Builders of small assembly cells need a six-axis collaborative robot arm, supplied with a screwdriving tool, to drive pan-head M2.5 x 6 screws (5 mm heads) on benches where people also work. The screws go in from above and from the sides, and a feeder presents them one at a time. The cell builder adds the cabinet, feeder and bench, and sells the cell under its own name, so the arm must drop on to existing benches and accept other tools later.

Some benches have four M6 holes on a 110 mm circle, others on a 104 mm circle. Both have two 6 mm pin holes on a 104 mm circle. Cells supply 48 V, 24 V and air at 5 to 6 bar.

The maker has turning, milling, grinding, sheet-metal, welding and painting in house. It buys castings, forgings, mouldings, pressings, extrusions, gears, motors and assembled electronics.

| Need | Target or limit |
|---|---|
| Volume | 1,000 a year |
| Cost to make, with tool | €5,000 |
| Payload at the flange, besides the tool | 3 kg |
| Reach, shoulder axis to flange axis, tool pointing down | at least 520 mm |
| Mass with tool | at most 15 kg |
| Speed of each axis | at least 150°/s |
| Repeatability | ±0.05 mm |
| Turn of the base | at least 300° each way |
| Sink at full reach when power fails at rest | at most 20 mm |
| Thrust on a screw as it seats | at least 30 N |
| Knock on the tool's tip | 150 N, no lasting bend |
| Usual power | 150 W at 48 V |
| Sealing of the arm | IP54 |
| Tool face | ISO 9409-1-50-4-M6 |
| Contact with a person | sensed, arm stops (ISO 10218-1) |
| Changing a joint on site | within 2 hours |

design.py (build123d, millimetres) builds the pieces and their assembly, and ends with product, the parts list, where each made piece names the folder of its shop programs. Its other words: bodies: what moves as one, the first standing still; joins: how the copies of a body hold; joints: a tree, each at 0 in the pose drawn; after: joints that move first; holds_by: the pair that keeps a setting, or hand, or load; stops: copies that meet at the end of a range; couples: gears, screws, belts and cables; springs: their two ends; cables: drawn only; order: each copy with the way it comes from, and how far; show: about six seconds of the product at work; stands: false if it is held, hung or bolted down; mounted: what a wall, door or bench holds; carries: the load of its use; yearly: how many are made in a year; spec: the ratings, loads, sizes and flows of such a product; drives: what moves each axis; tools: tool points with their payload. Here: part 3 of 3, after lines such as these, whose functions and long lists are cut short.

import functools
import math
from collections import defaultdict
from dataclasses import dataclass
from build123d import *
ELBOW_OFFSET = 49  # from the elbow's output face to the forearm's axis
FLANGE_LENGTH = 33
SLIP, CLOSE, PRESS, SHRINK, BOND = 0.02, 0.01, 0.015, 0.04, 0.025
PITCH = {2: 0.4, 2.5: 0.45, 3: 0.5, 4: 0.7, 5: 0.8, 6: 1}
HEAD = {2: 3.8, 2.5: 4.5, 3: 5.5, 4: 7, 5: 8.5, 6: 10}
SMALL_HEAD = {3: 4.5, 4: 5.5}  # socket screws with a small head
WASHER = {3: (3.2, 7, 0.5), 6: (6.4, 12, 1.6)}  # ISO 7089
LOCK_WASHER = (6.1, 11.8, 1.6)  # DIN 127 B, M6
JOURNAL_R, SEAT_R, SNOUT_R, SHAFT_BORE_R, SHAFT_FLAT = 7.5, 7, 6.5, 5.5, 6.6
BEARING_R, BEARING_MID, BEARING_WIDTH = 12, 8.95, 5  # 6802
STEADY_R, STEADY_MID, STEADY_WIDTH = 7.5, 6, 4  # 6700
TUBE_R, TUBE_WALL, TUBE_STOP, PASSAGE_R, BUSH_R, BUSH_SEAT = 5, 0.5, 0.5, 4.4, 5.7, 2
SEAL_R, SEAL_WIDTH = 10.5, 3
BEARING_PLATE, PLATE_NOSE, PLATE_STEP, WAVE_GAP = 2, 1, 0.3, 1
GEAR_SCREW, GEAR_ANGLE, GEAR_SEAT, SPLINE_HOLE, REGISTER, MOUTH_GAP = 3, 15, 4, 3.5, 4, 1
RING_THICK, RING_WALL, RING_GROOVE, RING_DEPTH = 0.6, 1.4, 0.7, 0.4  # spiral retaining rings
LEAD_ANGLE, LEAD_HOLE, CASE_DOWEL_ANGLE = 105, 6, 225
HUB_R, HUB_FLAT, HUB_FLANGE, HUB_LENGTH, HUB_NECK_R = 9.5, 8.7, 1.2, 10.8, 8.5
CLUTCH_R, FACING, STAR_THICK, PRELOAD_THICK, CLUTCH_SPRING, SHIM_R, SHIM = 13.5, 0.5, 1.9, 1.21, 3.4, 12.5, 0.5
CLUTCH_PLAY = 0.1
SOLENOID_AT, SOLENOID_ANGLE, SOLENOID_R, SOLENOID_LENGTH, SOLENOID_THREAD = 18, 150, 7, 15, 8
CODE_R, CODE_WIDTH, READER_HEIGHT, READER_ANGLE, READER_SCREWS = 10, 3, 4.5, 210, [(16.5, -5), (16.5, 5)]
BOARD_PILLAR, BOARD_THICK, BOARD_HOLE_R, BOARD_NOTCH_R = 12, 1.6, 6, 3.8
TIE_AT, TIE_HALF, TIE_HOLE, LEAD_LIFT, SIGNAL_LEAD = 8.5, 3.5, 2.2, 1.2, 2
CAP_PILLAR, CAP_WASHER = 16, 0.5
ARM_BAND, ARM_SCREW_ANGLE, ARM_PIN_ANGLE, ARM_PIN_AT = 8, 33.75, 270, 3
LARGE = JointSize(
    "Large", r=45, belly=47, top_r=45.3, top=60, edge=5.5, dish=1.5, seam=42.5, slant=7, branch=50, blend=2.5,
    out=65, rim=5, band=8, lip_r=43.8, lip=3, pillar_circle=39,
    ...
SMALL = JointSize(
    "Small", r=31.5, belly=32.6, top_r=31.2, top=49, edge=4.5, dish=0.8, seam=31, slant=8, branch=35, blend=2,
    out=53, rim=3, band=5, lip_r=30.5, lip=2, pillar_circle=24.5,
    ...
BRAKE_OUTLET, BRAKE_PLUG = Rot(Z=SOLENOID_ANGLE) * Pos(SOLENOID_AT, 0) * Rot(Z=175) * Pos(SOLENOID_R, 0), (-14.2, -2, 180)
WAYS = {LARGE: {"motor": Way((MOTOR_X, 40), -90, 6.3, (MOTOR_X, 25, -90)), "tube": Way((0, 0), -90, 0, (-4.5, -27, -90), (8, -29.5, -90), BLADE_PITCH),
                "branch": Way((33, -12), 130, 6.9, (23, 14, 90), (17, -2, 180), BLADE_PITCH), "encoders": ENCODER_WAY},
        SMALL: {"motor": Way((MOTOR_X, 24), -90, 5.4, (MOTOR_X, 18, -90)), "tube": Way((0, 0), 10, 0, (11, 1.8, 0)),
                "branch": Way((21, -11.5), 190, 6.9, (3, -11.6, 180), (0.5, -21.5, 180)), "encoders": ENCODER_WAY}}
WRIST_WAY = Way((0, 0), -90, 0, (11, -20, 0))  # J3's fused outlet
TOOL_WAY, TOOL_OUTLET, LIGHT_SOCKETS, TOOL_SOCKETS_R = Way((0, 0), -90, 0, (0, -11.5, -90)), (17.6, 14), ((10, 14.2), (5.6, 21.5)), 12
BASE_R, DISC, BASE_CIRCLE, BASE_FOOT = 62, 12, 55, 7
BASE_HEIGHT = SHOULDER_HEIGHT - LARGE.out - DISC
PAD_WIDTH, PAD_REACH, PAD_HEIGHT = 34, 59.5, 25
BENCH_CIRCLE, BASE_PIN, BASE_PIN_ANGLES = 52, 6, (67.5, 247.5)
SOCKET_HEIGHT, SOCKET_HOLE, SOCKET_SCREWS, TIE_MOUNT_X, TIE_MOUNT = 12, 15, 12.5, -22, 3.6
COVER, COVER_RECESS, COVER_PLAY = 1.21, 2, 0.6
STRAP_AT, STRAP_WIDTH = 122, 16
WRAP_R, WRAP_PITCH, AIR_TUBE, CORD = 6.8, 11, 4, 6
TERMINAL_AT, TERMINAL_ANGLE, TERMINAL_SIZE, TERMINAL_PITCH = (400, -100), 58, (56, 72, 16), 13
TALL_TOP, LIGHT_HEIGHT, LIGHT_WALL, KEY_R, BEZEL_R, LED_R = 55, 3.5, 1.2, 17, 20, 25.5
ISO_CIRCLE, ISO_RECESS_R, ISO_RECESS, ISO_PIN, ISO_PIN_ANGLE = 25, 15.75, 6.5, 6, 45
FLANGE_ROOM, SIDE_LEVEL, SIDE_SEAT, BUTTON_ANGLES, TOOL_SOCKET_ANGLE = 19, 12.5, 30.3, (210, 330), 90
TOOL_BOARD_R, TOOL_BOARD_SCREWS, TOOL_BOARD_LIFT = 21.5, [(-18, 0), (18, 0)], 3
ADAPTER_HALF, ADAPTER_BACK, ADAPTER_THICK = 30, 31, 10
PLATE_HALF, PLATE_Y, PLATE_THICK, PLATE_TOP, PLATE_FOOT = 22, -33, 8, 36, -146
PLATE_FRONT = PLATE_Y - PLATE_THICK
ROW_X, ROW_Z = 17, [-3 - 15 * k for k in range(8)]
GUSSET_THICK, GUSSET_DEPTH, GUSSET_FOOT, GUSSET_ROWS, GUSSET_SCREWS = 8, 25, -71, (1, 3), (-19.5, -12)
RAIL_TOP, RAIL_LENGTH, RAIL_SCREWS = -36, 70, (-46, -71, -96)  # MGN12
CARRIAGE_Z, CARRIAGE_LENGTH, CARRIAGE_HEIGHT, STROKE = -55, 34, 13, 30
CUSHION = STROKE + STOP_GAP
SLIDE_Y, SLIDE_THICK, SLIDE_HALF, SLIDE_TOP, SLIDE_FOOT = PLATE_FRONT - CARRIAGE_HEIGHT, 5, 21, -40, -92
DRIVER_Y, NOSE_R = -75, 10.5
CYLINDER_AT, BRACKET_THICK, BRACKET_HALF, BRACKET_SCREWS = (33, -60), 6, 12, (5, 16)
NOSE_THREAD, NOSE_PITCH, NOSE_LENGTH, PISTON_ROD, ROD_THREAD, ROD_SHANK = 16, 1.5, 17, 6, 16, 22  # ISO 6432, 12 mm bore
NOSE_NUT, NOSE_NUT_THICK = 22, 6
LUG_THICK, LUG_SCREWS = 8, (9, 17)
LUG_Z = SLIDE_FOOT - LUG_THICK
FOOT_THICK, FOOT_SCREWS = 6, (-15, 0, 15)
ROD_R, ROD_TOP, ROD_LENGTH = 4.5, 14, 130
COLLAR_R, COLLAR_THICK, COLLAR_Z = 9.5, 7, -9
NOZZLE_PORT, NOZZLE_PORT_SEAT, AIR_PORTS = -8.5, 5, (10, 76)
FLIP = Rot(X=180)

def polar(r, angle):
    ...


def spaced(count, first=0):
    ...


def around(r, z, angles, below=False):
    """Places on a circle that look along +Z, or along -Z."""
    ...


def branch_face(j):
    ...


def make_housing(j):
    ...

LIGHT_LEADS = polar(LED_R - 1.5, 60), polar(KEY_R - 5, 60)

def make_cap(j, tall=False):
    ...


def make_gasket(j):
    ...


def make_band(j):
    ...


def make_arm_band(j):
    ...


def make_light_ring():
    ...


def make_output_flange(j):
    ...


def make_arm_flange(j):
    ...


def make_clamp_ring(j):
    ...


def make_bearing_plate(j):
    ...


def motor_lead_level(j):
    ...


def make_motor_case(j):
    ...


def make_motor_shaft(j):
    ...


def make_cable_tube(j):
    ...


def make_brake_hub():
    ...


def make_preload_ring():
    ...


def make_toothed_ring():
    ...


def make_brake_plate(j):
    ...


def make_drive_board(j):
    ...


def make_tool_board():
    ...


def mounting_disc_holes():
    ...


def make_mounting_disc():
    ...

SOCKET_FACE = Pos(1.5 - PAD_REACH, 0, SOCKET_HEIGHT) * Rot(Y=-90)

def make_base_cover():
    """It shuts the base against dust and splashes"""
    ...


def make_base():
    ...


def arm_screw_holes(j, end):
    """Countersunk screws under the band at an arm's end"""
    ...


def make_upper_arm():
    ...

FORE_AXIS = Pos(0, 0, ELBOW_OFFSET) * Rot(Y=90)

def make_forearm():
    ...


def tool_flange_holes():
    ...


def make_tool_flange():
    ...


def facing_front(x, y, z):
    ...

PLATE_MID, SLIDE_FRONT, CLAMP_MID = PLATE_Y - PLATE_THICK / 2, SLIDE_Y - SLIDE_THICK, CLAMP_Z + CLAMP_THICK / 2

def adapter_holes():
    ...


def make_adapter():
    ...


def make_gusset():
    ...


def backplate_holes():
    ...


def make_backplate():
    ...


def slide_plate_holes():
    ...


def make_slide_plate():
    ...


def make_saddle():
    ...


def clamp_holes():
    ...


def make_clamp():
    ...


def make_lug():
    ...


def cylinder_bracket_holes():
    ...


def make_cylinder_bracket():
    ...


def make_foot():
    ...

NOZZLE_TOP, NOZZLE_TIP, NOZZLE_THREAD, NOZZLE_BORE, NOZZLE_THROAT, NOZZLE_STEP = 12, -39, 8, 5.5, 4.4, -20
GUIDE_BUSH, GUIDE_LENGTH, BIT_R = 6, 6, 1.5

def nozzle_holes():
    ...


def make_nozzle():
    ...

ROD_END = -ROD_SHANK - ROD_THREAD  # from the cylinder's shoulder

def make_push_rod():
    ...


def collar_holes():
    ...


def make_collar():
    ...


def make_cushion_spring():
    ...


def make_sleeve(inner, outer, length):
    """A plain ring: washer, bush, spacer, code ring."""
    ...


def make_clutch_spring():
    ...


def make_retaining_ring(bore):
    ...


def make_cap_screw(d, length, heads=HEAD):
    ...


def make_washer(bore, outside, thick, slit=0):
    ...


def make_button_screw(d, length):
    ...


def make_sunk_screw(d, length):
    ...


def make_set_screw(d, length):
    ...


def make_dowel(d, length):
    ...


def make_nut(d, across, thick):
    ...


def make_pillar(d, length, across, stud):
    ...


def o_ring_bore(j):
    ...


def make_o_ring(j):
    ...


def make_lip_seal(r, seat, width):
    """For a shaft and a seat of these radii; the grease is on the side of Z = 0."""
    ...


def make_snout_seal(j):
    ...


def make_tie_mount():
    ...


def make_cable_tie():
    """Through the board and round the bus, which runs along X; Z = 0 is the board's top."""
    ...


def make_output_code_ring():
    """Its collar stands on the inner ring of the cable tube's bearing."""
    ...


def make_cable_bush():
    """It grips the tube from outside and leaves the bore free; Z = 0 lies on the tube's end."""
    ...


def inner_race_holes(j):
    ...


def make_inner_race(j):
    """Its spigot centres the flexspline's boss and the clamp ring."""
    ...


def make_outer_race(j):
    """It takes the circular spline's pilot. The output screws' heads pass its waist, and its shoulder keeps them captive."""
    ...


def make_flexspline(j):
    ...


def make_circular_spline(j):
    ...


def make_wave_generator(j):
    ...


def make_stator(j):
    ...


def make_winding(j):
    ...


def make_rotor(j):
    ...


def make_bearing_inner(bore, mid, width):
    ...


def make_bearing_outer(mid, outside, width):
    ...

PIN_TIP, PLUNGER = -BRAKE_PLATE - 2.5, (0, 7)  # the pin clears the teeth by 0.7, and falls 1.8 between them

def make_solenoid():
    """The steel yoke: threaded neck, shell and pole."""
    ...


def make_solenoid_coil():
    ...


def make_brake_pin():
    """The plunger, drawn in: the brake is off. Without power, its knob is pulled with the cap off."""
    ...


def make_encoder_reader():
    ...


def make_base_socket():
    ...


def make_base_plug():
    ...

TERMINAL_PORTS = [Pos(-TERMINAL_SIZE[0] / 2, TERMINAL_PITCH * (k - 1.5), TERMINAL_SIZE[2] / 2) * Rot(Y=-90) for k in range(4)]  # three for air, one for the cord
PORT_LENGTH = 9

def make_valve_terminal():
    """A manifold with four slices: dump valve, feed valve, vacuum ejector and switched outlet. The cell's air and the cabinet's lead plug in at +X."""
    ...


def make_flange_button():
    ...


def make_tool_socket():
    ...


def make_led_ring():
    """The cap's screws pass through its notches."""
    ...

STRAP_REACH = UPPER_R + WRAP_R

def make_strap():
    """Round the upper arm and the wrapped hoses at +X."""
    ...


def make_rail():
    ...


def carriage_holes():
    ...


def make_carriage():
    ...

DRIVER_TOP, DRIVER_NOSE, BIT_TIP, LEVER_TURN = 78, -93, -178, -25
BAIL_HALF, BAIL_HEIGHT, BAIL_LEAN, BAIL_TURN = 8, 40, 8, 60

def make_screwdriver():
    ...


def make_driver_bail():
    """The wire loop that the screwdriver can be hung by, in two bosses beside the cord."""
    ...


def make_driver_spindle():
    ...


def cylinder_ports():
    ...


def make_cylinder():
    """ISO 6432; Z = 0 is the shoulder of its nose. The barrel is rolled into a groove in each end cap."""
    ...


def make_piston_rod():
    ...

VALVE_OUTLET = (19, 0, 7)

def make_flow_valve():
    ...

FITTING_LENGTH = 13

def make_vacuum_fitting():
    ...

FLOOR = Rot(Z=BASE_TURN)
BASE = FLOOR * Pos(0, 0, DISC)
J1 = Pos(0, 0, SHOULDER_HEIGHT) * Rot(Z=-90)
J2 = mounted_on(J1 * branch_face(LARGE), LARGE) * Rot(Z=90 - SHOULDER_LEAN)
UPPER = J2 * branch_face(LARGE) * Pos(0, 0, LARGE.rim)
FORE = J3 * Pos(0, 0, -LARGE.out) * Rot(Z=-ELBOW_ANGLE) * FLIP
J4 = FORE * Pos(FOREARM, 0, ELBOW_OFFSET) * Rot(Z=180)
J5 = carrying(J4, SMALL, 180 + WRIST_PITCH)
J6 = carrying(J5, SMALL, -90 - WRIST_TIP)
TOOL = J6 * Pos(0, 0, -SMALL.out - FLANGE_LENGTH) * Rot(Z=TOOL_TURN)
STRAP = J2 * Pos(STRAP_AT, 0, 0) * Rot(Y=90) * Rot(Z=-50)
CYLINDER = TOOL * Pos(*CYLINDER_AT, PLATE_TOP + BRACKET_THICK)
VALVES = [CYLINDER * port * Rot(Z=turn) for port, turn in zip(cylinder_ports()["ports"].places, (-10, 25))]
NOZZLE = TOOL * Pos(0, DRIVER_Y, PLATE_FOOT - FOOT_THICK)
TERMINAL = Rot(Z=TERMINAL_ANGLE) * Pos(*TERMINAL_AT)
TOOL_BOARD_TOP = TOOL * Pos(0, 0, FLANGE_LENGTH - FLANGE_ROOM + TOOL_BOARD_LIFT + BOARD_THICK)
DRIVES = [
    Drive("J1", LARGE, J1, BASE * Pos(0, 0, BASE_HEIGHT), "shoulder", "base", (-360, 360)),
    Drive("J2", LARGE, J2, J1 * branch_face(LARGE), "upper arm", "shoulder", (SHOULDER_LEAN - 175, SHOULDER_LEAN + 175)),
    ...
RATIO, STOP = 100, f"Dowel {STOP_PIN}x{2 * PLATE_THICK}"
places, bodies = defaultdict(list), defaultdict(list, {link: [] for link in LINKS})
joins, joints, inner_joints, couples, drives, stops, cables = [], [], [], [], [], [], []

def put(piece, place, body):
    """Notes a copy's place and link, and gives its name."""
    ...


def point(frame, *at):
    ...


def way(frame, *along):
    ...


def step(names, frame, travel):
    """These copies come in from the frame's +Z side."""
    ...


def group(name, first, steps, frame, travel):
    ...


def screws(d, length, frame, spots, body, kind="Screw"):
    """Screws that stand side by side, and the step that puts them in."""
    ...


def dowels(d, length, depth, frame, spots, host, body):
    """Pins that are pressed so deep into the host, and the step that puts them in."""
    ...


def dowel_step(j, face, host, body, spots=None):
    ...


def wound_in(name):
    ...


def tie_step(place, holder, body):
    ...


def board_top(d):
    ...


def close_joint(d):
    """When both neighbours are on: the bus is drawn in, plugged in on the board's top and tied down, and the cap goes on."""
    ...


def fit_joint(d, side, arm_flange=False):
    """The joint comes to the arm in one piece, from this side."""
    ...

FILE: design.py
def fasten_arm(d, band):
    j, end = d.size, d.frame * branch_face(d.size) * Pos(0, 0, d.size.rim)
    cover = put(band, end * Pos(0, 0, ARM_BAND) * FLIP, d.case)
    return [*[screws(j.arm_screw, j.arm_screw_length, Location(), [p], d.case, "Countersunk screw") for p in arm_screw_holes(j, end).places],
            {"put": [cover], "in_place": "opened"}]  # the rubber band is stretched over the rim


def fill_tool_flange():
    floor = TOOL * Pos(0, 0, FLANGE_LENGTH - FLANGE_ROOM)
    sides = zip(("Flange button", "Flange button", "Tool socket"), tool_flange_holes()["side threads"].places)
    board = put("Tool board", floor * Pos(0, 0, TOOL_BOARD_LIFT), "flange")
    return [step([put("Board spacer", floor * Pos(*p), "flange") for p in TOOL_BOARD_SCREWS], TOOL, 25),
            *group("tool board", board, [tie_step(TOOL_BOARD_TOP * TOOL_WAY.frame * Pos(TIE_AT, 0), board, "flange")], TOOL, 25),  # with its lead plugged in and tied down
            screws(2.5, 8, floor, [Pos(*p, TOOL_BOARD_LIFT + BOARD_THICK) for p in TOOL_BOARD_SCREWS], "flange"),
            *[step(put(piece, TOOL * p, "flange"), TOOL * p, 15) for piece, p in sides]]


def fit_tool(flange):
    """The air slide with its screwdriver, built on the backplate."""
    up, down, front = TOOL, TOOL * FLIP, TOOL * Rot(X=90)
    rod = TOOL * Pos(*CYLINDER_AT)
    pin = put("Dowel 6x12", TOOL * Pos(*polar(ISO_CIRCLE, ISO_PIN_ANGLE), -6), "flange")
    driver, clamp = put("Screwdriver", TOOL * Pos(0, DRIVER_Y), "slide"), put("Clamp", TOOL, "slide")
    plate, stop_pins = put("Backplate", TOOL, "flange"), [put(STOP, TOOL * p * Pos(0, 0, -PLATE_THICK), "flange") for p in backplate_holes()["stop pins"].places]
    nozzle, bush = put("Nozzle", NOZZLE, "flange"), put("Guide bush", NOZZLE * Pos(0, 0, NOZZLE_TOP - GUIDE_LENGTH), "flange")
    bail = put("Driver bail", TOOL * Pos(0, DRIVER_Y, DRIVER_TOP) * Rot(Z=BAIL_TURN), "slide")
    under_foot = [Pos(x, PLATE_MID, PLATE_FOOT - FOOT_THICK) * FLIP for x in FOOT_SCREWS]
    joins.extend([[pin, flange, "press"], [bush, nozzle, "press"], [clamp, driver, "clamp"], *([stop, plate, "press"] for stop in stop_pins)])

    def collar(z, side):
        place = rod * Pos(0, 0, z)
        return [step(put("Collar", place, "push rod"), side, 30), screws(4, 5, place, collar_holes()["set screw"].places, "push rod", "Set screw")]

    slide = [step(put("Saddle", TOOL, "slide"), front, 10), screws(3, 10, TOOL, slide_plate_holes()["saddle screws"].places, "slide", "Countersunk screw"),
             step(put("Lug", TOOL, "slide"), down, 20), screws(2.5, 14, TOOL * Pos(0, 0, -LUG_THICK), slide_plate_holes()["lug screws"].places, "slide", "Black screw")]
    bracket = [step([put("Gusset", TOOL * Pos(s * ROW_X, 0), "flange") for s in (-1, 1)], down, 10), screws(3, 12, TOOL, adapter_holes()["gusset screws"].places, "flange")]
    air = [step([put("Cylinder", CYLINDER, "flange"), put("Piston rod", CYLINDER, "push rod")], up, 40),
           step(put("Cylinder nut", CYLINDER * Pos(0, 0, -BRACKET_THICK - NOSE_NUT_THICK), "flange"), down, 40),
           *[step(put("Flow valve", valve, "flange"), front, 10) for valve in VALVES],
           step(put("Rod nut", rod * Pos(0, 0, ROD_TOP) * Rot(Z=30), "push rod"), down, 20),
           *group("push rod", put("Push rod", rod * Pos(0, 0, ROD_TOP), "push rod"), collar(COLLAR_Z, up), down, 15),
           step(put("Cushion spring", rod * Pos(0, 0, SLIDE_FOOT), "push rod"), down, 115)]
    steps = [
        step([put("Rail", TOOL, "flange"), put("Carriage", TOOL, "slide")], front, 10),
        *[{**screws(3, 10, TOOL, [facing_front(0, PLATE_FRONT - 3.5, z) for z in zs], "flange"), "aside": {"Carriage-1": way(TOOL, 0, 0, shift)}}
          for zs, shift in ((RAIL_SCREWS[:1], -15), (RAIL_SCREWS[1:], 6))],
        step(stop_pins, front, 15),
        *group("slide", put("Slide plate", TOOL, "slide"), slide, front, 15),
        screws(3, 8, TOOL, slide_plate_holes()["carriage screws"].places, "slide", "Countersunk screw"),
        *group("air drive", put("Cylinder bracket", TOOL, "flange"), air, up, 160),
        screws(4, 12, TOOL, cylinder_bracket_holes()["bracket screws"].places, "flange"),
        *collar(LUG_Z - COLLAR_THICK, down)]
    return [
        step(pin, down, 15), *group("adapter", put("Adapter", TOOL, "flange"), bracket, down, 15),
        screws(6, 16, TOOL, around(ISO_CIRCLE, -ADAPTER_THICK, spaced(4), True), "flange"),
        step(plate, front, 20),
        screws(4, 10, TOOL, [facing_front(s * ROW_X, PLATE_FRONT + 4, ROW_Z[k]) for s in (-1, 1) for k in GUSSET_ROWS], "flange"),
        *steps,
        step([driver, bail, put("Driver spindle", TOOL * Pos(0, DRIVER_Y), "spindle")], front, 40), step(clamp, front, 20),
        screws(4, 16, TOOL, clamp_holes()["clamp screws"].places, "slide", "Black screw"),
        *group("nozzle", put("Foot", TOOL, "flange"), [
            step(nozzle, down, 20), step(bush, up, 10), step(put("Nozzle nut", NOZZLE * Pos(0, 0, FOOT_THICK), "flange"), up, 15),
            step(put("Vacuum fitting", NOZZLE * nozzle_holes()["vacuum port"].places[0], "flange"), TOOL * Rot(Y=90), 10)], down, 45),
        step([put("Washer M3", TOOL * p, "flange") for p in under_foot], down, 10),
        screws(3, 12, TOOL * Pos(0, 0, -WASHER[3][2]), under_foot, "flange", "Black screw")]  # the bit centres the foot before these are tightened


def build_order():
    """From the base to the tool flange, a whole joint at a time; the caps go on when all is wired."""
    d1, d2, d3, d4, d5, d6 = DRIVES
    base, upper, fore, flange = put("Base", BASE, "base"), put("Upper arm", UPPER, "upper arm"), put("Forearm", FORE, "forearm"), put("Tool flange", TOOL, "flange")
    socket, anchor = BASE * SOCKET_FACE, BASE * Pos(TIE_MOUNT_X, 0, COVER_RECESS)
    strap, mount = put("Strap", STRAP, "upper arm"), put("Tie mount", anchor, "base")
    disc, cover = put("Mounting disc", FLOOR, "base"), put("Base cover", BASE * Pos(0, 0, COVER_RECESS - COVER), "base")
    seats, washer = around(BASE_CIRCLE, BASE_FOOT - 0.5, spaced(4, 45)), WASHER[6][2]
    joins.extend([[strap, upper, "tie"], [cover, base, "glue"], [mount, cover, "glue"]])
    return [
        {"put": [disc]}, dowels(BASE_PIN, 2 * BASE_PIN, BASE_PIN, FLOOR, mounting_disc_holes()["pins"].places, disc, "base"),
        *group("base", base, [  # the socket's leads are laid through before the cover is bonded
            step(put("Base socket", socket, "base"), socket, 15), screws(3, 8, socket, [Pos(0, s * SOCKET_SCREWS, 2.5) for s in (-1, 1)], "base", "Black screw"),
            step(cover, BASE * FLIP, 10), step(mount, BASE, 30), tie_step(anchor * Pos(0, 0, TIE_MOUNT), mount, "base")], BASE, 10),
        step([put("Washer M6", BASE * p, "base") for p in seats], BASE, 25), step([put("Lock washer", BASE * p * Pos(0, 0, washer), "base") for p in seats], BASE, 25),
        screws(6, 20, BASE * Pos(0, 0, washer + LOCK_WASHER[2]), seats, "base"),
        step(put("Base plug", socket, "base"), socket, 15),
        dowel_step(LARGE, d1.seat, base, "base"), *fit_joint(d1, J1), *fit_joint(d2, J2, arm_flange=True),
        step(upper, UPPER, 20), *fasten_arm(d2, "Upper arm band"), *fit_joint(d3, UPPER, arm_flange=True), *fasten_arm(d3, "Upper arm band"),
        *group("forearm", fore, [dowel_step(LARGE, d3.seat, fore, "forearm")], FORE, 20),
        *fit_joint(d4, FORE * FORE_AXIS, arm_flange=True), *fasten_arm(d4, "Forearm band"), *fit_joint(d5, J4 * FLIP), *fit_joint(d6, J5 * FLIP),
        *group("tool flange", flange, [*fill_tool_flange(), dowel_step(SMALL, d6.seat, flange, "flange")], J6 * FLIP, 20),
        *[s for d in DRIVES for s in close_joint(d)], *fit_tool(flange),
        step(put("Valve terminal", TERMINAL, "base"), TERMINAL, 20), wound_in(strap)]


order = build_order()

# ---------------------------------------------------------------- Cable ways

BUS = {"plus": (-SIGNAL_LEAD, "red rubber"), "minus": (0, "black rubber"), "signal": (SIGNAL_LEAD, "green rubber")}  # place in the row, finish
BEND = 3.1  # radius, in diameters
BUS_BEND = BEND * SIGNAL_LEAD
TUBE_WAVE = ((0.64, 2.4), (0.42, -2.4), (0.2, 2.4))  # share of the way from board to output, and swing
TOOL_WIRE, TOOL_PAIR, BRAKE_LEAD = 0.9, 1.4, 1.2


def bend(body, frame, start, heading, toward, r):
    """A quarter circle from start, as three points with their directions."""
    start, heading, toward = Vector(start), Vector(heading), Vector(toward)
    turns = [(math.sin(t), math.cos(t)) for t in (0, math.pi / 4, math.pi / 2)]
    return [[body, point(frame, *(start + heading * r * s + toward * r * (1 - c))), way(frame, *(heading * c + toward * s))] for s, c in turns]


def passing(body, frame, at, heading):
    return [[body, point(frame, *at), way(frame, *heading)]]


def backward(run):
    return [[body, at, [-v for v in heading]] for body, at, heading in reversed(run)]


def plugged(body, top, plug, side):
    x, y, heading = plug
    return passing(body, top * Pos(x, y) * Rot(Z=heading), (0, side, LEAD_LIFT), (1, 0, 0))


def under_tie(body, top, leads, lead, rise=1):
    """Through a free bend on to the board, and under the tie."""
    frame, side = top * leads.frame, BUS[lead][0]
    return [*bend(body, frame, (0, side, LEAD_LIFT - rise * BUS_BEND), (0, 0, rise), (1, 0, 0), BUS_BEND), *passing(body, frame, (TIE_AT, side, LEAD_LIFT), (1, 0, 0))]


def bus_end(body, top, leads, lead, rise=1):
    plug, side = leads.plug, BUS[lead][0]
    if leads.signal_plug:
        plug, side = {"plus": (plug, -leads.poles / 2), "minus": (plug, leads.poles / 2), "signal": (leads.signal_plug, 0)}[lead]
    return [*under_tie(body, top, leads, lead, rise), *plugged(body, top, plug, side)]


def tube_slack(d, lead):
    """The leads wave in the cable tube with 2 mm to spare; a whole turn of the joint takes up 0.9."""
    j = d.size
    frame = d.frame * WAYS[j]["tube"].frame
    return [p for share, swing in TUBE_WAVE for p in passing(d.case, frame, (swing, BUS[lead][0], j.z_board - share * (j.z_board + j.out)), (0, 0, 1))]


def tube_run(d, lead, leads=None):
    """Up the cable tube and through the board's middle."""
    return [*tube_slack(d, lead), *bus_end(d.case, board_top(d), leads or WAYS[d.size]["tube"], lead)]


def tool_run(d, lead):
    """Up the last cable tube, under its tie, and in a bow into the upright outlet."""
    top, leads, side, r = board_top(d), WAYS[d.size]["tube"], BUS[lead][0], BEND * TOOL_PAIR
    x, y = TOOL_OUTLET
    return [*tube_slack(d, lead), *under_tie(d.case, top, leads, lead), *bend(d.case, top * leads.frame, (TIE_AT + 0.5, side, LEAD_LIFT + 0.1), (1, 0, 0), (0, 0, 1), r)[1:],
            *passing(d.case, top, (x - 2.5 - side / 3, y - 6 + side / 2, 12), (0.4, 1, 0)), *passing(d.case, top, (x - side / 2, y, 6.3), (0, 0, -1))]


def branch_run(d, lead):
    """From the board, down outside the brake's guard and in a slack bow out through the branch."""
    j, leads, side = d.size, WAYS[d.size]["branch"], BUS[lead][0]
    return [*backward(bus_end(d.case, board_top(d), leads, lead)), *passing(d.case, d.frame * leads.frame, (0, side, j.z_deck + 3), (0, 0, -1)),
            *bend(d.case, d.frame, (j.lead_r, -side, BUS_BEND), (0, 0, -1), (1, 0, 0), BUS_BEND), *passing(d.case, d.frame, (j.branch + 10, -side, 0), (1, 0, 0))]


def cable(d, finish, *runs):
    cables.append({"d": d, "finish": finish, "through": [p for run in runs for p in run]})


def lay_bus(lead):
    """Each length is finished and tested on the bench. The end that is drawn through a cable tube (8.8 clear) has plugs that pass it one after
    the other: blade receptacles 4.8 and 2.8 (7.2 x 3.8 in the sleeve), two-pole Pico-Lock (8 x 2), four-pole GH (6.3 x 4.2) or Pico-Clasp (6 x 4)."""
    d1, d2, d3, d4, d5, d6 = DRIVES
    y, finish = BUS[lead]
    large, small, last = (SIGNAL_LEAD, SIGNAL_LEAD, TOOL_PAIR) if lead == "signal" else (LARGE.wire, SMALL.wire, TOOL_WIRE)
    low = COVER_RECESS + TIE_MOUNT + LEAD_LIFT
    cable(large, finish, passing("base", BASE, (7.5 - PAD_REACH, y, SOCKET_HEIGHT), (1, 0, 0)), passing("base", BASE, (TIE_MOUNT_X - 4, y, low), (1, 0, 0)),
          bend("base", BASE, (-14, y, low), (1, 0, 0), (0, 0, 1), 14), passing("base", BASE, (0, y, BASE_HEIGHT), (0, 0, 1)), tube_run(d1, lead))
    cable(large, finish, branch_run(d1, lead), tube_run(d2, lead))
    cable(large, finish, branch_run(d2, lead), backward(branch_run(d3, lead)))
    cable(small, finish, backward(tube_run(d3, lead, WRIST_WAY)), bend("forearm", FORE, (0, y, 9), (0, 0, 1), (1, 0, 0), ELBOW_OFFSET - 9), backward(branch_run(d4, lead)))
    cable(small, finish, backward(tube_run(d4, lead)), backward(branch_run(d5, lead)))
    cable(small, finish, backward(tube_run(d5, lead)), backward(branch_run(d6, lead)))
    cable(last, finish, backward(tool_run(d6, lead)), bus_end("flange", TOOL_BOARD_TOP, TOOL_WAY, lead, rise=-1))


def lay_leads(d):
    """Motor and both encoders, each up through its gap in the board; the brake's lead leaves the solenoid above the board."""
    j, body, top = d.size, d.case, board_top(d)

    def rising(size, finish, source, side, name):
        leads, r = WAYS[j][name], BEND * size
        cable(size, finish, bend(body, d.frame * source, (0, -side, 0), (1, 0, 0), (0, 0, 1), r),
              bend(body, top * leads.frame, (0, side, LEAD_LIFT - r), (0, 0, 1), (1, 0, 0), r), plugged(body, top, leads.plug, side))

    for side in (-j.wire, 0, j.wire):
        rising(j.wire, "orange rubber", Rot(Z=LEAD_ANGLE) * Pos(j.stator_r - 1.2, 0, motor_lead_level(j)), side, "motor")
    cable(BRAKE_LEAD, "black rubber", bend(body, top * BRAKE_OUTLET, (0, 0, 0.8), (1, 0, 0), (0, -1, 0), BEND * BRAKE_LEAD), plugged(body, top, BRAKE_PLUG, 0))
    for side, z in ((-0.8, 1.5), (0.8, READER_HEIGHT + 0.8)):
        rising(1.4, "grey rubber", Rot(Z=READER_ANGLE) * Pos(19, 0, j.z_deck + z), side, "encoders")


def lay_wrist_leads():
    """Light ring and pause key to the last drive board, with a turn of slack to plug them in by; buttons and tool socket to the tool board."""
    size, plug, r = 0.8, 6.3, 4.6
    low = SMALL.z_board + BOARD_THICK + plug + r
    for (u, v), (x, y), loop, cores in zip(LIGHT_LEADS, LIGHT_SOCKETS, (16, 11), ((-1, 0, 1), (-0.5, 0.5))):
        for s in cores:
            cable(size, "white rubber", bend("wrist 2", J6, (u, v + s, TALL_TOP), (0, 0, -1), (-1, 0, 0), r),
                  *[passing("wrist 2", J6 * Rot(Z=a), (loop + s, 0, low), (0, 1, 0)) for a in (150, 210, 270, 330)], bend("wrist 2", J6, (x + s, y - r, low), (0, 1, 0), (0, 0, -1), r))
    size, z, back = 1.1, FLANGE_LENGTH - SIDE_LEVEL, SIDE_SEAT - 8
    r = (back - TOOL_SOCKETS_R) / 3
    for side in [TOOL * Rot(Z=a) * Pos(0, s * size / 2) for a in (*BUTTON_ANGLES, TOOL_SOCKET_ANGLE) for s in (-1, 1)]:
        cable(size, "grey rubber", bend("flange", side, (back, 0, z), (-1, 0, 0), (0, 0, 1), r), bend("flange", side, (back - r, 0, z + r + 1), (0, 0, 1), (-1, 0, 0), r),
              bend("flange", side, (back - 2 * r, 0, z + 2 * r + 1), (-1, 0, 0), (0, 0, -1), r)[1:])


# The service loop: 1.2 m that only the terminal's ports and the strap hold. It lies loose in an S on the bench, pays out as J1 and J2 move,
# and winds round the base, under the shoulder, for a whole turn either way. Each row is a bend, positive to the left, and the straight after it
LOOP_BEND, LOOP_LAY = 50, ((-200, 135), (200, 180), (20, 125))
WRAP_DIP, WRAP_DIP_HEADING = (53, -69, 158), (-0.5, -0.8, 1)
# The wrap's way up the upper arm from the strap, and over the elbow
WRAP_UPPER, WRAP_FORE = [(86, -72, 290), (112, -68, 335), (128, -66, 385)], [(118, -66, 430), (82, -66, 452), (38, -68, 446), (-11, -72, 426), (-56, -80, 406)]
BUNDLE = ((3.4, 1), (-3.4, 1), (0, 3.4), (0, -2.7))  # the three air tubes and the cord, across and up in the wrap: 11.4 over all
BUNDLE_TIE, BUNDLE_END, WRAP_EDGE = 24, 36, 1.6
CORD_PLUG = [(-155, -100, 375), (-227, -110, 367)]
# The socket's grip and ribs, the coupling nut, and the ribs of the plug's sleeve: start, length, diameter
CORD_RIBS = [(2, 12, 13.5), *((16 + 3 * k, 1.8, 13.5) for k in range(4)), (33, 12, 12), *((50 + 4.2 * k, 2.4, 11.5) for k in range(6))]


def service_loop():
    """What lies on the bench; it leaves the origin along -X."""
    at, heading = Vector(), Vector(-1, 0)
    with BuildLine() as loop:
        for turn, run in LOOP_LAY:
            arc = JernArc(at, heading, LOOP_BEND, turn)
            heading = arc % 1
            at = Line(arc @ 1, arc @ 1 + heading * run) @ 1
    return loop.wire()


def wrap_frames():
    """Places along the wrap, a sixth of a turn apart and with Z along it, in stretches: each goes with its link, and the wrap hangs free from link to link."""
    start, below, above = TERMINAL * Pos(-72, 0, TERMINAL_SIZE[2] / 2), *(STRAP * Pos(STRAP_REACH, 0, s * (STRAP_WIDTH / 2 + 2)) for s in (-1, 1))
    rising, dipping, leaving = Vector(way(STRAP)), Vector(WRAP_DIP_HEADING).normalized(), Vector(-32, -5, -17).normalized()
    loop = start * service_loop()
    dip = Edge.make_spline([WRAP_DIP, below.position], [dipping, rising])
    bow = Edge.make_spline([above.position, *WRAP_UPPER, *WRAP_FORE], [rising, leaving])
    stretches, across = [], Vector(way(TERMINAL, 0, -1, 0))
    for body, path, first, last in (("base", loop, 0, 1), ("upper arm", dip, 0, 1), ("upper arm", bow, 0, 0.43), ("forearm", bow, 0.52, 1)):
        count, frames = round(path.length * (last - first) / WRAP_PITCH / 2) * 12, []
        for t in (first + (last - first) * k / count for k in range(count + 1)):
            along = path % t
            across = (across - along * across.dot(along)).normalized()
            frames.append(Plane(path @ t, across, along).location)
        stretches.append((body, frames))
    return stretches

def lay_hoses():
    """Three air tubes and the screwdriver's cord run unbroken from the valve terminal, in spiral wrap as far as the elbow."""
    def free(*spots):
        return [["forearm", list(p)] for p in spots]

    def wrapped(u, v):
        return [p for body, frames in stretches for frame in frames[::12] for p in passing(body, frame, (u, v, 0), (0, 0, 1))]

    def fed(k):
        port = [p for z in (0, PORT_LENGTH) for p in passing("base", TERMINAL * TERMINAL_PORTS[k], (0, 0, z), (0, 0, 1))]
        return [*port, *wrapped(*BUNDLE[k]), *passing("forearm", mouth, (*BUNDLE[k], BUNDLE_END), (0, 0, 1))]

    stretches = wrap_frames()
    mouth = stretches[-1][1][-1]
    cable(2 * WRAP_R, "black plastic", wrapped(0, 0))
    for body, frames in stretches:
        cable(WRAP_EDGE, "black plastic", *[passing(body, frame * Rot(Z=60 * k), (WRAP_R - 0.2, 0, 0), (0, 1, WRAP_PITCH / math.tau / WRAP_R)) for k, frame in enumerate(frames)])
    cable(2 * WRAP_R - 1, "black plastic", *[passing("forearm", mouth, (0, 0, BUNDLE_TIE + t), (0, 0, 1)) for t in (0, 8)])  # a turn of tape where the tubes part
    along = (Vector(CORD_PLUG[1]) - Vector(CORD_PLUG[0])).normalized()
    plug = [p for end in CORD_PLUG for p in passing("forearm", Location(), end, along)]
    low, high = (passing("flange", valve, VALVE_OUTLET, (-1, 0, 0)) for valve in VALVES)
    cable(AIR_TUBE, "#1470e0 plastic", fed(0), free((-162, -107, 365)), high)
    cable(AIR_TUBE, "#1470e0 plastic", fed(1), free((-117, -105, 352), (-145, -125, 305), (-190, -158, 283)), low)
    cable(AIR_TUBE, "#1470e0 plastic", fed(2), free((-115, -95, 355), (-129, -110, 303), (-127, -135, 229), (-153, -180, 172), (-211, -238, 130), (-262, -274, 108)),
          passing("flange", NOZZLE, (NOZZLE_PORT_SEAT + FITTING_LENGTH, 0, NOZZLE_PORT), (-1, 0, 0)))
    cable(CORD, "black rubber", fed(3), plug, passing("slide", TOOL, (0, DRIVER_Y, DRIVER_TOP + 18), (0, 0, -1)))
    cable(10, "black plastic", plug)
    for start, length, size in CORD_RIBS:
        cable(size, "black plastic", *[passing("forearm", Location(), Vector(CORD_PLUG[0]) + along * t, along) for t in (start, start + length)])


for name in BUS:
    lay_bus(name)
for drive in DRIVES:
    lay_leads(drive)
lay_wrist_leads()
lay_hoses()


# ---------------------------------------------------------------- The list of pieces

RED, SILVER, BRIGHT, ALLOY = "#a8141f paint", "#d9d9dc paint", "aluminium", "aluminium 6061-T6"
pieces = {}


def made(name, material, finish, **more):
    pieces[name] = {"folder": name.lower().replace(" ", "_"), "material": material, "finish": finish, **more}


def bought(name, what, material, finish, grams, **more):
    pieces[name] = {"bought": what, "material": material, "finish": finish, "grams": grams, **more}


def thread(male, d, z0, z1, pitch=None, at=Location()):
    return {"male": male, "d": d, "pitch": pitch or PITCH[d], "from": point(at, 0, 0, z0), "to": point(at, 0, 0, z1)}


def tapped(sets):
    return [thread(False, h.d, 0, -h.depth, h.pitch, p) for h in sets.values() if h.kind == "tap" for p in h.places]


def list_joint_pieces(j, motor, grams):
    n = j.name
    made(f"{n} housing", "aluminium A380", RED)
    made(f"{n} cap", "aluminium A380", SILVER)
    made(f"{n} gasket", "foam", "#d9d9dc plastic")  # closed cells
    made(f"{n} band", "rubber NBR", "#b4b4b6 plastic")
    made(f"{n} motor shaft", "steel C45", "steel")
    made(f"{n} clamp ring", "steel C45", "steel")
    made(f"{n} brake plate", "mild steel S235", "zinc steel")
    made(f"{n} drive board", "FR4", "green plastic")
    made(f"{n} cable tube", "stainless steel 304", "stainless steel")
    for piece in ("output flange", "arm flange", "motor case", "bearing plate"):
        made(f"{n} {piece}", ALLOY, BRIGHT)
    bearing = f"sealed crossed roller output bearing for a size {j.gear_size} cup set, with mounting holes"
    gear = f"strain wave reducer: high-torque cup set CSG-{j.gear_size}-{RATIO}-2A, {RATIO}:1, with rigid wave generator bored {2 * SEAT_R}"
    for piece, mass in zip(("outer race", "inner race", "circular spline", "flexspline", "wave generator"), grams):
        bought(f"{n} {piece}", bearing if "race" in piece else gear, "steel", "steel", mass)
    pieces[f"{n} inner race"]["threads"] = tapped(inner_race_holes(j))
    bought(f"{n} snout seal", f"shaft seal without spring {2 * SNOUT_R:g} x {2 * j.snout_seal_r} x {j.snout_seal}", "rubber NBR", "black rubber", grams[8])
    for (piece, material, finish), mass in zip((("stator", "steel", "blackened steel"), ("winding", "copper", "copper"), ("rotor", "steel", "chrome")), grams[5:]):
        bought(f"{n} {piece}", motor, material, finish, mass)
    pieces[f"{n} pilot seal"] = {"bought": f"ORING {o_ring_bore(j):g}x{j.cord:g}"}


list_joint_pieces(LARGE, "frameless servo motor 55 x 25, 48 V 250 W, 0.8 N m", (330, 110, 96, 32, 85, 150, 125, 84, 4))
list_joint_pieces(SMALL, "frameless servo motor 38 x 9, 48 V 55 W, 0.14 N m", (148, 46, 40, 16, 29, 29, 25, 13, 1.6))
for name in ("Mounting disc", "Upper arm", "Tool flange", "Adapter", "Gusset", "Backplate", "Slide plate", "Saddle", "Clamp", "Lug", "Cylinder bracket", "Foot"):
    made(name, ALLOY, BRIGHT)
made("Brake hub", "alloy steel 42CrMo4", "blackened steel")
made("Toothed ring", "spring steel", "blackened steel")
made("Preload ring", "stainless steel 304", "stainless steel")
for name in ("Push rod", "Collar"):
    made(name, "stainless steel 303", "stainless steel")
made("Nozzle", "stainless steel 303", "stainless steel", threads=[thread(True, 10, NOZZLE_TOP, NOZZLE_TOP - NOZZLE_THREAD, 1)])
made("Base", "aluminium A356", SILVER)
made("Forearm", "aluminium A356", SILVER)
made("Tall cap", "aluminium A380", SILVER)
made("Base cover", "aluminium 5052-H32", BRIGHT)
made("Upper arm band", "rubber NBR", "#b4b4b6 plastic")
made("Forearm band", "rubber NBR", "#b4b4b6 plastic")
made("Light ring", "PC", "white plastic")
made("Tool board", "FR4", "green plastic")
made("Cushion spring", "stainless steel 304", "stainless steel")

BRAKE = "tubular pin brake solenoid 14 x 15, 72 ohm, 48 V pulsed, 0.7 W holding, 2.5 mm stroke, spring applied 0.8 to 1.3 N, with hardened 4 mm bolt and release knob"
AIR = "air cylinder ISO 6432, 12 x 30, double acting, 6 bar"
SCREWDRIVER = "electric screwdriver with bit and remote start: gear motor 24 V 30 W, 0.5 N m, 1000 rpm"
GUIDE = "linear guide MGN12C, 70 mm rail"
CONNECTOR = "rectangular latching connector with flange gasket, 48 V 25 A, 2 + 4 poles"
bought("Solenoid", BRAKE, "steel", "zinc steel", 8, threads=[thread(True, SOLENOID_THREAD, 0, PIN_TIP + 0.3, 0.5)])
bought("Solenoid coil", BRAKE, "copper", "copper", 5)
bought("Brake pin", BRAKE, "steel", "steel", 2.4)
for d, length in ((GEAR_SCREW, SMALL.gear_screw_length), (SMALL.boss_screw, SMALL.boss_screw_length)):
    bought(f"Small-head screw M{d}x{length}", f"hexagon socket screw with small head M{d} x {length}, class 12.9", "steel", "blackened steel",
           round(0.006 * d ** 2 * (length + 1.5 * d), 1), threads=[thread(True, d, 0, -length)])
bought("Lip seal", "shaft seal 15 x 21 x 3", "rubber NBR", "black rubber", 1)
pieces["Bearing inner"] = pieces["Bearing outer"] = {"bought": "BEARING 6802"}
for name, mass in (("Tube bearing inner", 0.8), ("Tube bearing outer", 1.1)):
    bought(name, "shielded ball bearing 6700, 10 x 15 x 4", "steel", "steel", mass)
bought("Wave spring", "wave spring washer for a 24 mm bore, 0.3 thick, 2 mm free", "spring steel", "blackened steel", 0.4, flexible=True)
bought("Large clutch spring", "crest-to-crest wave spring 25 x 19, 6.6 mm free, 100 N as fitted", "spring steel", "steel", 1.5)
bought("Small clutch spring", "crest-to-crest wave spring 25 x 19, 11 mm free, 30 N as fitted", "spring steel", "steel", 1.5)
bought("Bearing ring", "spiral retaining ring for a 24 mm bore", "spring steel", "steel", 0.5, flexible=True)
bought("Hub ring", "spiral retaining ring for a 19 mm shaft", "spring steel", "steel", 0.4, flexible=True)
bought("Shim ring", "shim ring 19 x 25 x 0.5", "steel", "steel", 0.8)
bought("Friction facing", "dry friction washer 27 x 19.2 x 0.5, resin-bonded", "bakelite", "#6b5a44 plastic", 0.3)
bought("Cable tie", "miniature cable tie 1.8 mm", "PA6", "white plastic", 0.1, flexible=True)
bought("Tie mount", "self-adhesive cable tie mount 12.5 mm", "ABS", "white plastic", 0.3)
bought("Guide bush", "oiled sintered bronze bush 3 x 6 x 6", "sintered bronze", "brass", 0.9)
bought("Lock washer", "spring lock washer DIN 127 B, M6", "spring steel", "zinc steel", 0.9)
bought("Cable bush", "nylon end bush for a 10 mm tube", "PA6", "black plastic", 0.1)
bought("Sealing washer", "copper sealing washer 3.2 x 5.5 x 0.5", "copper", "copper", 0.07)
bought("Motor code ring", "magnetic encoder ring 20 mm, 17 bit", "steel", "dark grey plastic", 1.7)
bought("Output code ring", "absolute magnetic encoder ring 20 mm, 19 bit", "steel", "dark grey plastic", 4)
bought("Encoder reader", "magnetic encoder read head 3.3 V, SPI", "FR4", "black plastic", 1.5)
bought("Board spacer", "nylon spacer 2.7 x 5 x 3", "PA6", "white plastic", 0.1)
bought("Base socket", CONNECTOR, "aluminium", "grey paint", 22)
bought("Base plug", CONNECTOR, "aluminium", "dark grey paint", 48)
bought("LED ring", "potted RGB LED ring 5 V 0.5 W, self-adhesive", "FR4", "white plastic", 2)
bought("Pause key", "membrane key 34 mm, self-adhesive", "PC", "#3c465a plastic", 3)
bought("Flange button", "sealed push button M8, 24 V", "stainless steel", "stainless steel", 3, threads=[thread(True, 8, 0, -8, 0.5)])
bought("Tool socket", "M8 panel socket, 8 poles, 24 V 1.5 A", "brass", "chrome", 5, threads=[thread(True, 8, 0, -8, 0.5)])
bought("Strap", "hook-and-loop strap 16 mm", "fabric", "black rubber", 3)
bought("Valve terminal", "valve terminal 24 V, 6 bar: 3/2 dump valve, 5/2 valve with spring return, vacuum ejector and a switched 2 A outlet", "aluminium", "grey paint", 220)
bought("Rail", GUIDE, "steel", "steel", 46)
bought("Carriage", GUIDE, "steel", "steel", 34, threads=tapped(carriage_holes()))
bought("Screwdriver", SCREWDRIVER, "ABS", "black plastic", 260)
bought("Driver bail", SCREWDRIVER, "steel", "chrome", 2)
bought("Driver spindle", SCREWDRIVER, "steel", "steel", 16)
bought("Cylinder", AIR, "aluminium", "stainless steel", 62, threads=[thread(True, NOSE_THREAD, 0, -NOSE_LENGTH, NOSE_PITCH), *tapped(cylinder_ports())])
bought("Piston rod", AIR, "stainless steel", "chrome", 28, threads=[thread(True, PISTON_ROD, ROD_END, ROD_END + ROD_THREAD)])
bought("Flow valve", "elbow flow control valve M5 for 4 mm tube", "brass", "#dcdad4 plastic", 8, threads=[thread(True, 5, 0, -3)])
bought("Vacuum fitting", "push-in fitting M3 for 4 mm tube", "brass", "#dcdad4 plastic", 4, threads=[thread(True, 3, 0, -2.5)])
bought("Cylinder nut", f"mounting nut M{NOSE_THREAD} x {NOSE_PITCH}, {NOSE_NUT} across flats", "steel", "zinc steel", 10, threads=[thread(False, NOSE_THREAD, 0, NOSE_NUT_THICK, NOSE_PITCH)])
pieces["Nozzle nut"], pieces["Rod nut"] = ({"bought": f"ISO4035 {size}"} for size in ("M10x1", f"M{PISTON_ROD}"))
PILLARS = {(2.5, BOARD_PILLAR): (4.5, 8), (3, CAP_PILLAR): (5, 3)}  # thread and length: across flats, stud
for (d, length), (across, stud) in PILLARS.items():
    bought(f"Pillar M{d}x{length}", f"hexagon spacer M{d} x {length}, male and female", "brass", "brass", round(0.007 * across ** 2 * length, 1),
           threads=[thread(True, d, 0, -stud), thread(False, d, length, length - 8)])
STANDARDS = {"Screw": "ISO4762", "Black screw": "ISO4762", "Button screw": "ISO7380", "Countersunk screw": "ISO10642", "Set screw": "ISO4026", "Dowel": "ISO2338", "Washer": "ISO7089"}
for name in places:
    kind, _, size = name.rpartition(" ")
    if kind in STANDARDS:
        pieces[name] = {"bought": f"{STANDARDS[kind]} {size}", "finish": "blackened steel" if kind == "Black screw" else "steel" if kind == "Dowel" else "zinc steel"}


def copies(name, piece):
    return [place * piece for place in places[name]]


if __name__ == "__main__":
    assembly = Compound(children=[
        *copies("Large housing", make_housing(LARGE)),  # Large housing
        *copies("Large cap", make_cap(LARGE)),  # Large cap
        *copies("Large gasket", make_gasket(LARGE)),  # Large gasket
        *copies("Large band", make_band(LARGE)),  # Large band
        *copies("Large motor shaft", make_motor_shaft(LARGE)),  # Large motor shaft
        *copies("Large brake plate", make_brake_plate(LARGE)),  # Large brake plate
        *copies("Large drive board", make_drive_board(LARGE)),  # Large drive board
        *copies("Large output flange", make_output_flange(LARGE)),  # Large output flange
        *copies("Large arm flange", make_arm_flange(LARGE)),  # Large arm flange
        *copies("Large motor case", make_motor_case(LARGE)),  # Large motor case
        *copies("Large bearing plate", make_bearing_plate(LARGE)),  # Large bearing plate
        *copies("Large clamp ring", make_clamp_ring(LARGE)),  # Large clamp ring
        *copies("Large cable tube", make_cable_tube(LARGE)),  # Large cable tube
        *copies("Large outer race", make_outer_race(LARGE)),  # Large outer race
        *copies("Large inner race", make_inner_race(LARGE)),  # Large inner race
        *copies("Large circular spline", make_circular_spline(LARGE)),  # Large circular spline
        *copies("Large flexspline", make_flexspline(LARGE)),  # Large flexspline
        *copies("Large wave generator", make_wave_generator(LARGE)),  # Large wave generator
        *copies("Large stator", make_stator(LARGE)),  # Large stator
        *copies("Large winding", make_winding(LARGE)),  # Large winding
        *copies("Large rotor", make_rotor(LARGE)),  # Large rotor
        *copies("Large pilot seal", make_o_ring(LARGE)),  # Large pilot seal
        *copies("Large snout seal", make_snout_seal(LARGE)),  # Large snout seal
        *copies("Small housing", make_housing(SMALL)),  # Small housing
        *copies("Small cap", make_cap(SMALL)),  # Small cap
        *copies("Small gasket", make_gasket(SMALL)),  # Small gasket
        *copies("Small band", make_band(SMALL)),  # Small band
        *copies("Small motor shaft", make_motor_shaft(SMALL)),  # Small motor shaft
        *copies("Small brake plate", make_brake_plate(SMALL)),  # Small brake plate
        *copies("Small drive board", make_drive_board(SMALL)),  # Small drive board
        *copies("Small output flange", make_output_flange(SMALL)),  # Small output flange
        *copies("Small arm flange", make_arm_flange(SMALL)),  # Small arm flange
        *copies("Small motor case", make_motor_case(SMALL)),  # Small motor case
        *copies("Small bearing plate", make_bearing_plate(SMALL)),  # Small bearing plate
        *copies("Small clamp ring", make_clamp_ring(SMALL)),  # Small clamp ring
        *copies("Small cable tube", make_cable_tube(SMALL)),  # Small cable tube
        *copies("Small outer race", make_outer_race(SMALL)),  # Small outer race
        *copies("Small inner race", make_inner_race(SMALL)),  # Small inner race
        *copies("Small circular spline", make_circular_spline(SMALL)),  # Small circular spline
        *copies("Small flexspline", make_flexspline(SMALL)),  # Small flexspline
        *copies("Small wave generator", make_wave_generator(SMALL)),  # Small wave generator
        *copies("Small stator", make_stator(SMALL)),  # Small stator
        *copies("Small winding", make_winding(SMALL)),  # Small winding
        *copies("Small rotor", make_rotor(SMALL)),  # Small rotor
        *copies("Small pilot seal", make_o_ring(SMALL)),  # Small pilot seal
        *copies("Small snout seal", make_snout_seal(SMALL)),  # Small snout seal
        *copies("Mounting disc", make_mounting_disc()),  # Mounting disc
        *copies("Upper arm", make_upper_arm()),  # Upper arm
        *copies("Tool flange", make_tool_flange()),  # Tool flange
        *copies("Adapter", make_adapter()),  # Adapter
        *copies("Gusset", make_gusset()),  # Gusset
        *copies("Backplate", make_backplate()),  # Backplate
        *copies("Slide plate", make_slide_plate()),  # Slide plate
        *copies("Saddle", make_saddle()),  # Saddle
        *copies("Clamp", make_clamp()),  # Clamp
        *copies("Lug", make_lug()),  # Lug
        *copies("Cylinder bracket", make_cylinder_bracket()),  # Cylinder bracket
        *copies("Foot", make_foot()),  # Foot
        *copies("Brake hub", make_brake_hub()),  # Brake hub
        *copies("Preload ring", make_preload_ring()),  # Preload ring
        *copies("Toothed ring", make_toothed_ring()),  # Toothed ring
        *copies("Push rod", make_push_rod()),  # Push rod
        *copies("Collar", make_collar()),  # Collar
        *copies("Nozzle", make_nozzle()),  # Nozzle
        *copies("Base", make_base()),  # Base
        *copies("Forearm", make_forearm()),  # Forearm
        *copies("Tall cap", make_cap(SMALL, tall=True)),  # Tall cap
        *copies("Base cover", make_base_cover()),  # Base cover
        *copies("Upper arm band", make_arm_band(LARGE)),  # Upper arm band
        *copies("Forearm band", make_arm_band(SMALL)),  # Forearm band
        *copies("Light ring", make_light_ring()),  # Light ring
        *copies("Tool board", make_tool_board()),  # Tool board
        *copies("Cushion spring", make_cushion_spring()),  # Cushion spring
        *copies("Solenoid", make_solenoid()),  # Solenoid
        *copies("Solenoid coil", make_solenoid_coil()),  # Solenoid coil
        *copies("Brake pin", make_brake_pin()),  # Brake pin
        *copies("Lip seal", make_lip_seal(JOURNAL_R, SEAL_R, SEAL_WIDTH)),  # Lip seal
        *copies("Bearing inner", make_bearing_inner(JOURNAL_R, BEARING_MID, BEARING_WIDTH)),  # Bearing inner
        *copies("Bearing outer", make_bearing_outer(BEARING_MID, BEARING_R, BEARING_WIDTH)),  # Bearing outer
        *copies("Tube bearing inner", make_bearing_inner(TUBE_R, STEADY_MID, STEADY_WIDTH)),  # Tube bearing inner
        *copies("Tube bearing outer", make_bearing_outer(STEADY_MID, STEADY_R, STEADY_WIDTH)),  # Tube bearing outer
        *copies("Wave spring", make_sleeve(BEARING_R - 2, BEARING_R - 0.2, WAVE_GAP)),  # Wave spring
        *copies("Large clutch spring", make_clutch_spring()),  # Large clutch spring
        *copies("Small clutch spring", make_clutch_spring()),  # Small clutch spring
        *copies("Bearing ring", make_retaining_ring(BEARING_R + RING_DEPTH - RING_WALL)),  # Bearing ring
        *copies("Hub ring", make_retaining_ring(HUB_R - RING_DEPTH)),  # Hub ring
        *copies("Shim ring", make_sleeve(HUB_R + CLUTCH_PLAY, SHIM_R, SHIM)),  # Shim ring
        *copies("Friction facing", make_sleeve(HUB_R + CLUTCH_PLAY, CLUTCH_R, FACING)),  # Friction facing
        *copies("Motor code ring", make_sleeve(HUB_NECK_R + BOND, CODE_R, CODE_WIDTH)),  # Motor code ring
        *copies("Output code ring", make_output_code_ring()),  # Output code ring
        *copies("Cable tie", make_cable_tie()),  # Cable tie
        *copies("Tie mount", make_tie_mount()),  # Tie mount
        *copies("Cable bush", make_cable_bush()),  # Cable bush
        *copies("Sealing washer", make_sleeve(1.6, HEAD[3] / 2, CAP_WASHER)),  # Sealing washer
        *copies("Encoder reader", make_encoder_reader()),  # Encoder reader
        *copies("Board spacer", make_sleeve(1.35, 2.5, TOOL_BOARD_LIFT)),  # Board spacer
        *copies("Base socket", make_base_socket()),  # Base socket
        *copies("Base plug", make_base_plug()),  # Base plug
        *copies("LED ring", make_led_ring()),  # LED ring
        *copies("Pause key", make_sleeve(0, KEY_R, 3)),  # Pause key
        *copies("Flange button", make_flange_button()),  # Flange button
        *copies("Tool socket", make_tool_socket()),  # Tool socket
        *copies("Strap", make_strap()),  # Strap
        *copies("Valve terminal", make_valve_terminal()),  # Valve terminal
        *copies("Rail", make_rail()),  # Rail
        *copies("Carriage", make_carriage()),  # Carriage
        *copies("Screwdriver", make_screwdriver()),  # Screwdriver
        *copies("Driver spindle", make_driver_spindle()),  # Driver spindle
        *copies("Driver bail", make_driver_bail()),  # Driver bail
        *copies("Guide bush", make_sleeve(BIT_R + 0.05, GUIDE_BUSH / 2 + PRESS, GUIDE_LENGTH)),  # Guide bush
        *copies("Cylinder", make_cylinder()),  # Cylinder
        *copies("Piston rod", make_piston_rod()),  # Piston rod
        *copies("Flow valve", make_flow_valve()),  # Flow valve
        *copies("Vacuum fitting", make_vacuum_fitting()),  # Vacuum fitting
        *copies("Cylinder nut", make_nut(NOSE_THREAD, NOSE_NUT, NOSE_NUT_THICK)),  # Cylinder nut
        *copies("Nozzle nut", make_nut(10, 16, 5)),  # Nozzle nut
        *copies("Rod nut", make_nut(PISTON_ROD, 10, 3)),  # Rod nut
        *copies("Washer M3", make_washer(*WASHER[3])),  # Washer M3
        *copies("Washer M6", make_washer(*WASHER[6])),  # Washer M6
        *copies("Lock washer", make_washer(*LOCK_WASHER, slit=0.8)),  # Lock washer
        *copies("Pillar M2.5x12", make_pillar(2.5, 12, *PILLARS[2.5, 12])),  # Pillar M2.5x12
        *copies("Pillar M3x16", make_pillar(3, 16, *PILLARS[3, 16])),  # Pillar M3x16
        *copies("Screw M6x16", make_cap_screw(6, 16)),  # Screw M6x16
        *copies("Black screw M3x8", make_cap_screw(3, 8)),  # Black screw M3x8
        *copies("Dowel 3x8", make_dowel(3, 8)),  # Dowel 3x8
        *copies("Screw M4x12", make_cap_screw(4, 12)),  # Screw M4x12
        *copies("Screw M2x12", make_cap_screw(2, 12)),  # Screw M2x12
        *copies("Screw M2.5x6", make_cap_screw(2.5, 6)),  # Screw M2.5x6
        *copies("Button screw M4x10", make_button_screw(4, 10)),  # Button screw M4x10
        *copies("Countersunk screw M3x10", make_sunk_screw(3, 10)),  # Countersunk screw M3x10
        *copies("Screw M2.5x8", make_cap_screw(2.5, 8)),  # Screw M2.5x8
        *copies("Screw M3x10", make_cap_screw(3, 10)),  # Screw M3x10
        *copies("Dowel 2x6", make_dowel(2, 6)),  # Dowel 2x6
        *copies("Button screw M2.5x6", make_button_screw(2.5, 6)),  # Button screw M2.5x6
        *copies("Countersunk screw M2.5x8", make_sunk_screw(2.5, 8)),  # Countersunk screw M2.5x8
        *copies("Dowel 6x12", make_dowel(6, 12)),  # Dowel 6x12
        *copies("Dowel 4x16", make_dowel(4, 16)),  # Dowel 4x16
        *copies("Screw M3x12", make_cap_screw(3, 12)),  # Screw M3x12
        *copies("Set screw M4x5", make_set_screw(4, 5)),  # Set screw M4x5
        *copies("Countersunk screw M3x8", make_sunk_screw(3, 8)),  # Countersunk screw M3x8
        *copies("Screw M4x10", make_cap_screw(4, 10)),  # Screw M4x10
        *copies("Screw M6x20", make_cap_screw(6, 20)),  # Screw M6x20
        *copies("Screw M3x8", make_cap_screw(3, 8)),  # Screw M3x8
        *copies("Screw M3x45", make_cap_screw(3, 45)),  # Screw M3x45
        *copies("Screw M5x12", make_cap_screw(5, 12)),  # Screw M5x12
        *copies("Screw M2.5x10", make_cap_screw(2.5, 10)),  # Screw M2.5x10
        *copies("Small-head screw M3x35", make_cap_screw(3, 35, SMALL_HEAD)),  # Small-head screw M3x35
        *copies("Small-head screw M4x10", make_cap_screw(4, 10, SMALL_HEAD)),  # Small-head screw M4x10
        *copies("Black screw M2.5x14", make_cap_screw(2.5, 14)),  # Black screw M2.5x14
        *copies("Black screw M3x12", make_cap_screw(3, 12)),  # Black screw M3x12
        *copies("Black screw M4x16", make_cap_screw(4, 16)),  # Black screw M4x16
    ])

product = {
    "name": "Six-axis collaborative arm with screwdriving tool",
    "yearly": 1000,
    "pieces": pieces,
    "bodies": dict(bodies),
    "joins": joins,
    # The ranges are the bare arm's. This tool strikes the wrist outside -180 to +35 degrees of J6, and the folded forearm can strike
    # the shoulder; the controller keeps out of both
    "joints": [
        *sorted(joints, key=lambda joint: joint["name"]), *inner_joints,
        {"name": "feed", "type": "slide", "on": "flange", "moves": "push rod", "at": point(CYLINDER), "axis": way(TOOL * FLIP), "range": [0, STROKE]},
        {"name": "cushion", "type": "slide", "on": "push rod", "moves": "slide", "at": point(TOOL, *CYLINDER_AT, SLIDE_FOOT), "axis": way(TOOL), "range": [0, CUSHION], "after": {"feed": STROKE}, "holds_by": "load"},
        {"name": "bit", "type": "hinge", "on": "slide", "moves": "spindle", "at": point(TOOL, 0, DRIVER_Y, DRIVER_NOSE), "axis": way(TOOL * FLIP)}],
    "stops": [*stops, *({"joint": "feed", "at": at, "between": ["Piston rod-1", "Cylinder-1"]} for at in (0, STROKE)),
              {"joint": "cushion", "at": 0, "between": ["Lug-1", "Collar-2"]}, {"joint": "cushion", "at": CUSHION, "between": ["Carriage-1", STOP + "-1"]}],
    "couples": couples,
    "springs": [{"copy": "Cushion spring-1", "from": ["slide", point(TOOL, *CYLINDER_AT, SLIDE_FOOT)], "to": ["push rod", point(TOOL, *CYLINDER_AT, COLLAR_Z)]}],
    "drives": [
        *sorted(drives, key=lambda drive: drive["joint"]),
        {"joint": "feed", "by": ["Cylinder-1", "Piston rod-1"], "rated": 55, "peak": 67, "speed": 200},
        {"joint": "bit", "by": ["Screwdriver-1", "Driver spindle-1"], "rated": 0.25, "peak": 0.5, "speed": 6000}],
    "tools": [{"on": "Tool flange-1", "at": point(TOOL), "payload_kg": 3}],
    # 48 V, 3 A usual and 12 A peak: from the cabinet, which has the fuse and, behind its contactor, the braking chopper; by the base socket
    # and the red and black leads from board to board: 1 mm2 on blade receptacles (plus 4.8, minus 2.8 wide; 14 A) to J3, then by its 5 A fuse
    # and 0.5 mm2 on Pico-Lock plugs (6.5 A) to the wrist, then by J6's 1 A fuse and 0.08 mm2 to the tool board, which draws 0.4 A.
    # Stop line, 48 V, 0.2 A usual and 0.9 A while a brake lifts: from the cabinet's safety relay, by the green lead on GH plugs (1 A).
    # It alone feeds every gate driver and every brake.
    # CAN: a twisted pair in the green lead; 120 ohms on the tool board end it.
    # 5 V 0.5 A, and from it 3.3 V 0.3 A: made on each drive board. 24 V 0.6 A: made on the tool board for the M8 socket.
    # Each motor: its board's three half bridges, each with its shunt, by the orange leads (large 10 A peak, 1 mm2, MR30; small 5 A, 0.5 mm2, Pico-Lock).
    # Each brake: from the stop line to its board's low-side switch, by the black lead; without current the pin falls in.
    # The brakes lift one after the other: the motor takes the tooth off the pin, the coil gets the whole 48 V for 50 ms (0.67 A; it pulls 1.6 N
    # when warm, against the spring's 0.8 N), and is then held at 15% duty (0.1 A).
    # Both encoders of a joint: the controller's SPI on 3.3 V, by the grey leads.
    # Light ring (5 V) and pause key: the J6 board, by the white leads. Flange buttons and M8 socket: the tool board, by the grey leads.
    # Tool supply, 24 V 2 A: from a second contact of the cabinet's safety relay to the valve terminal, which four cabinet outputs switch.
    # Feed: its 5/2 valve, by two blue tubes; vacuum: its ejector, by the third; bit: its 2 A outlet, by the black cord (1.3 A).
    # The stop button is on the cabinet's hand unit. It cuts the tool supply at once: the bit stops, the 5/2 valve springs back and the dump
    # valve vents the cylinder. The drives brake the arm, and after 0.3 s the relay opens the stop line and the contactor.
    "cables": cables,
    "order": order,
    "show": [
        {"move": {"J1": 35, "J2": 12, "J3": -22, "J4": -20, "J5": 27, "J6": -45}, "seconds": 1.5},
        {"move": {"J2": 14.5, "J3": -18.5, "J4": -14}, "seconds": 0.7},
        {"move": {"feed": STROKE, "cushion": 18, "bit": 1440}, "seconds": 1.2},
        {"move": {"feed": 0, "cushion": 0}, "seconds": 0.5},
        {"move": {"J1": -30, "J2": 12, "J3": -22, "J4": -20, "J6": -110}, "seconds": 1.3},
        {"move": {"J1": 0, "J2": 0, "J3": 0, "J4": 0, "J5": 0, "J6": 0}, "seconds": 1.2}],
    "carries": [{"on": ["Tool flange-1"], "newtons": 30}],
    "stands": False,
    "mounted": ["Mounting disc-1"],
    "spec": {"grams": 13400, "volts": 48, "watts": 150, "ip": 54, "mates": [["Tool flange-1", "PCD 50"], ["Base-1", "PCD 110"]],
             # The nozzle sucks: 0.6 bar below the room, not above
             "flows": [{"of": "air", "bar": 0.6, "in": point(NOZZLE, 0, 0, NOZZLE_TIP + 1), "out": point(NOZZLE, NOZZLE_PORT_SEAT + FITTING_LENGTH - 2, 0, NOZZLE_PORT), "bore": 1.2}]},
}
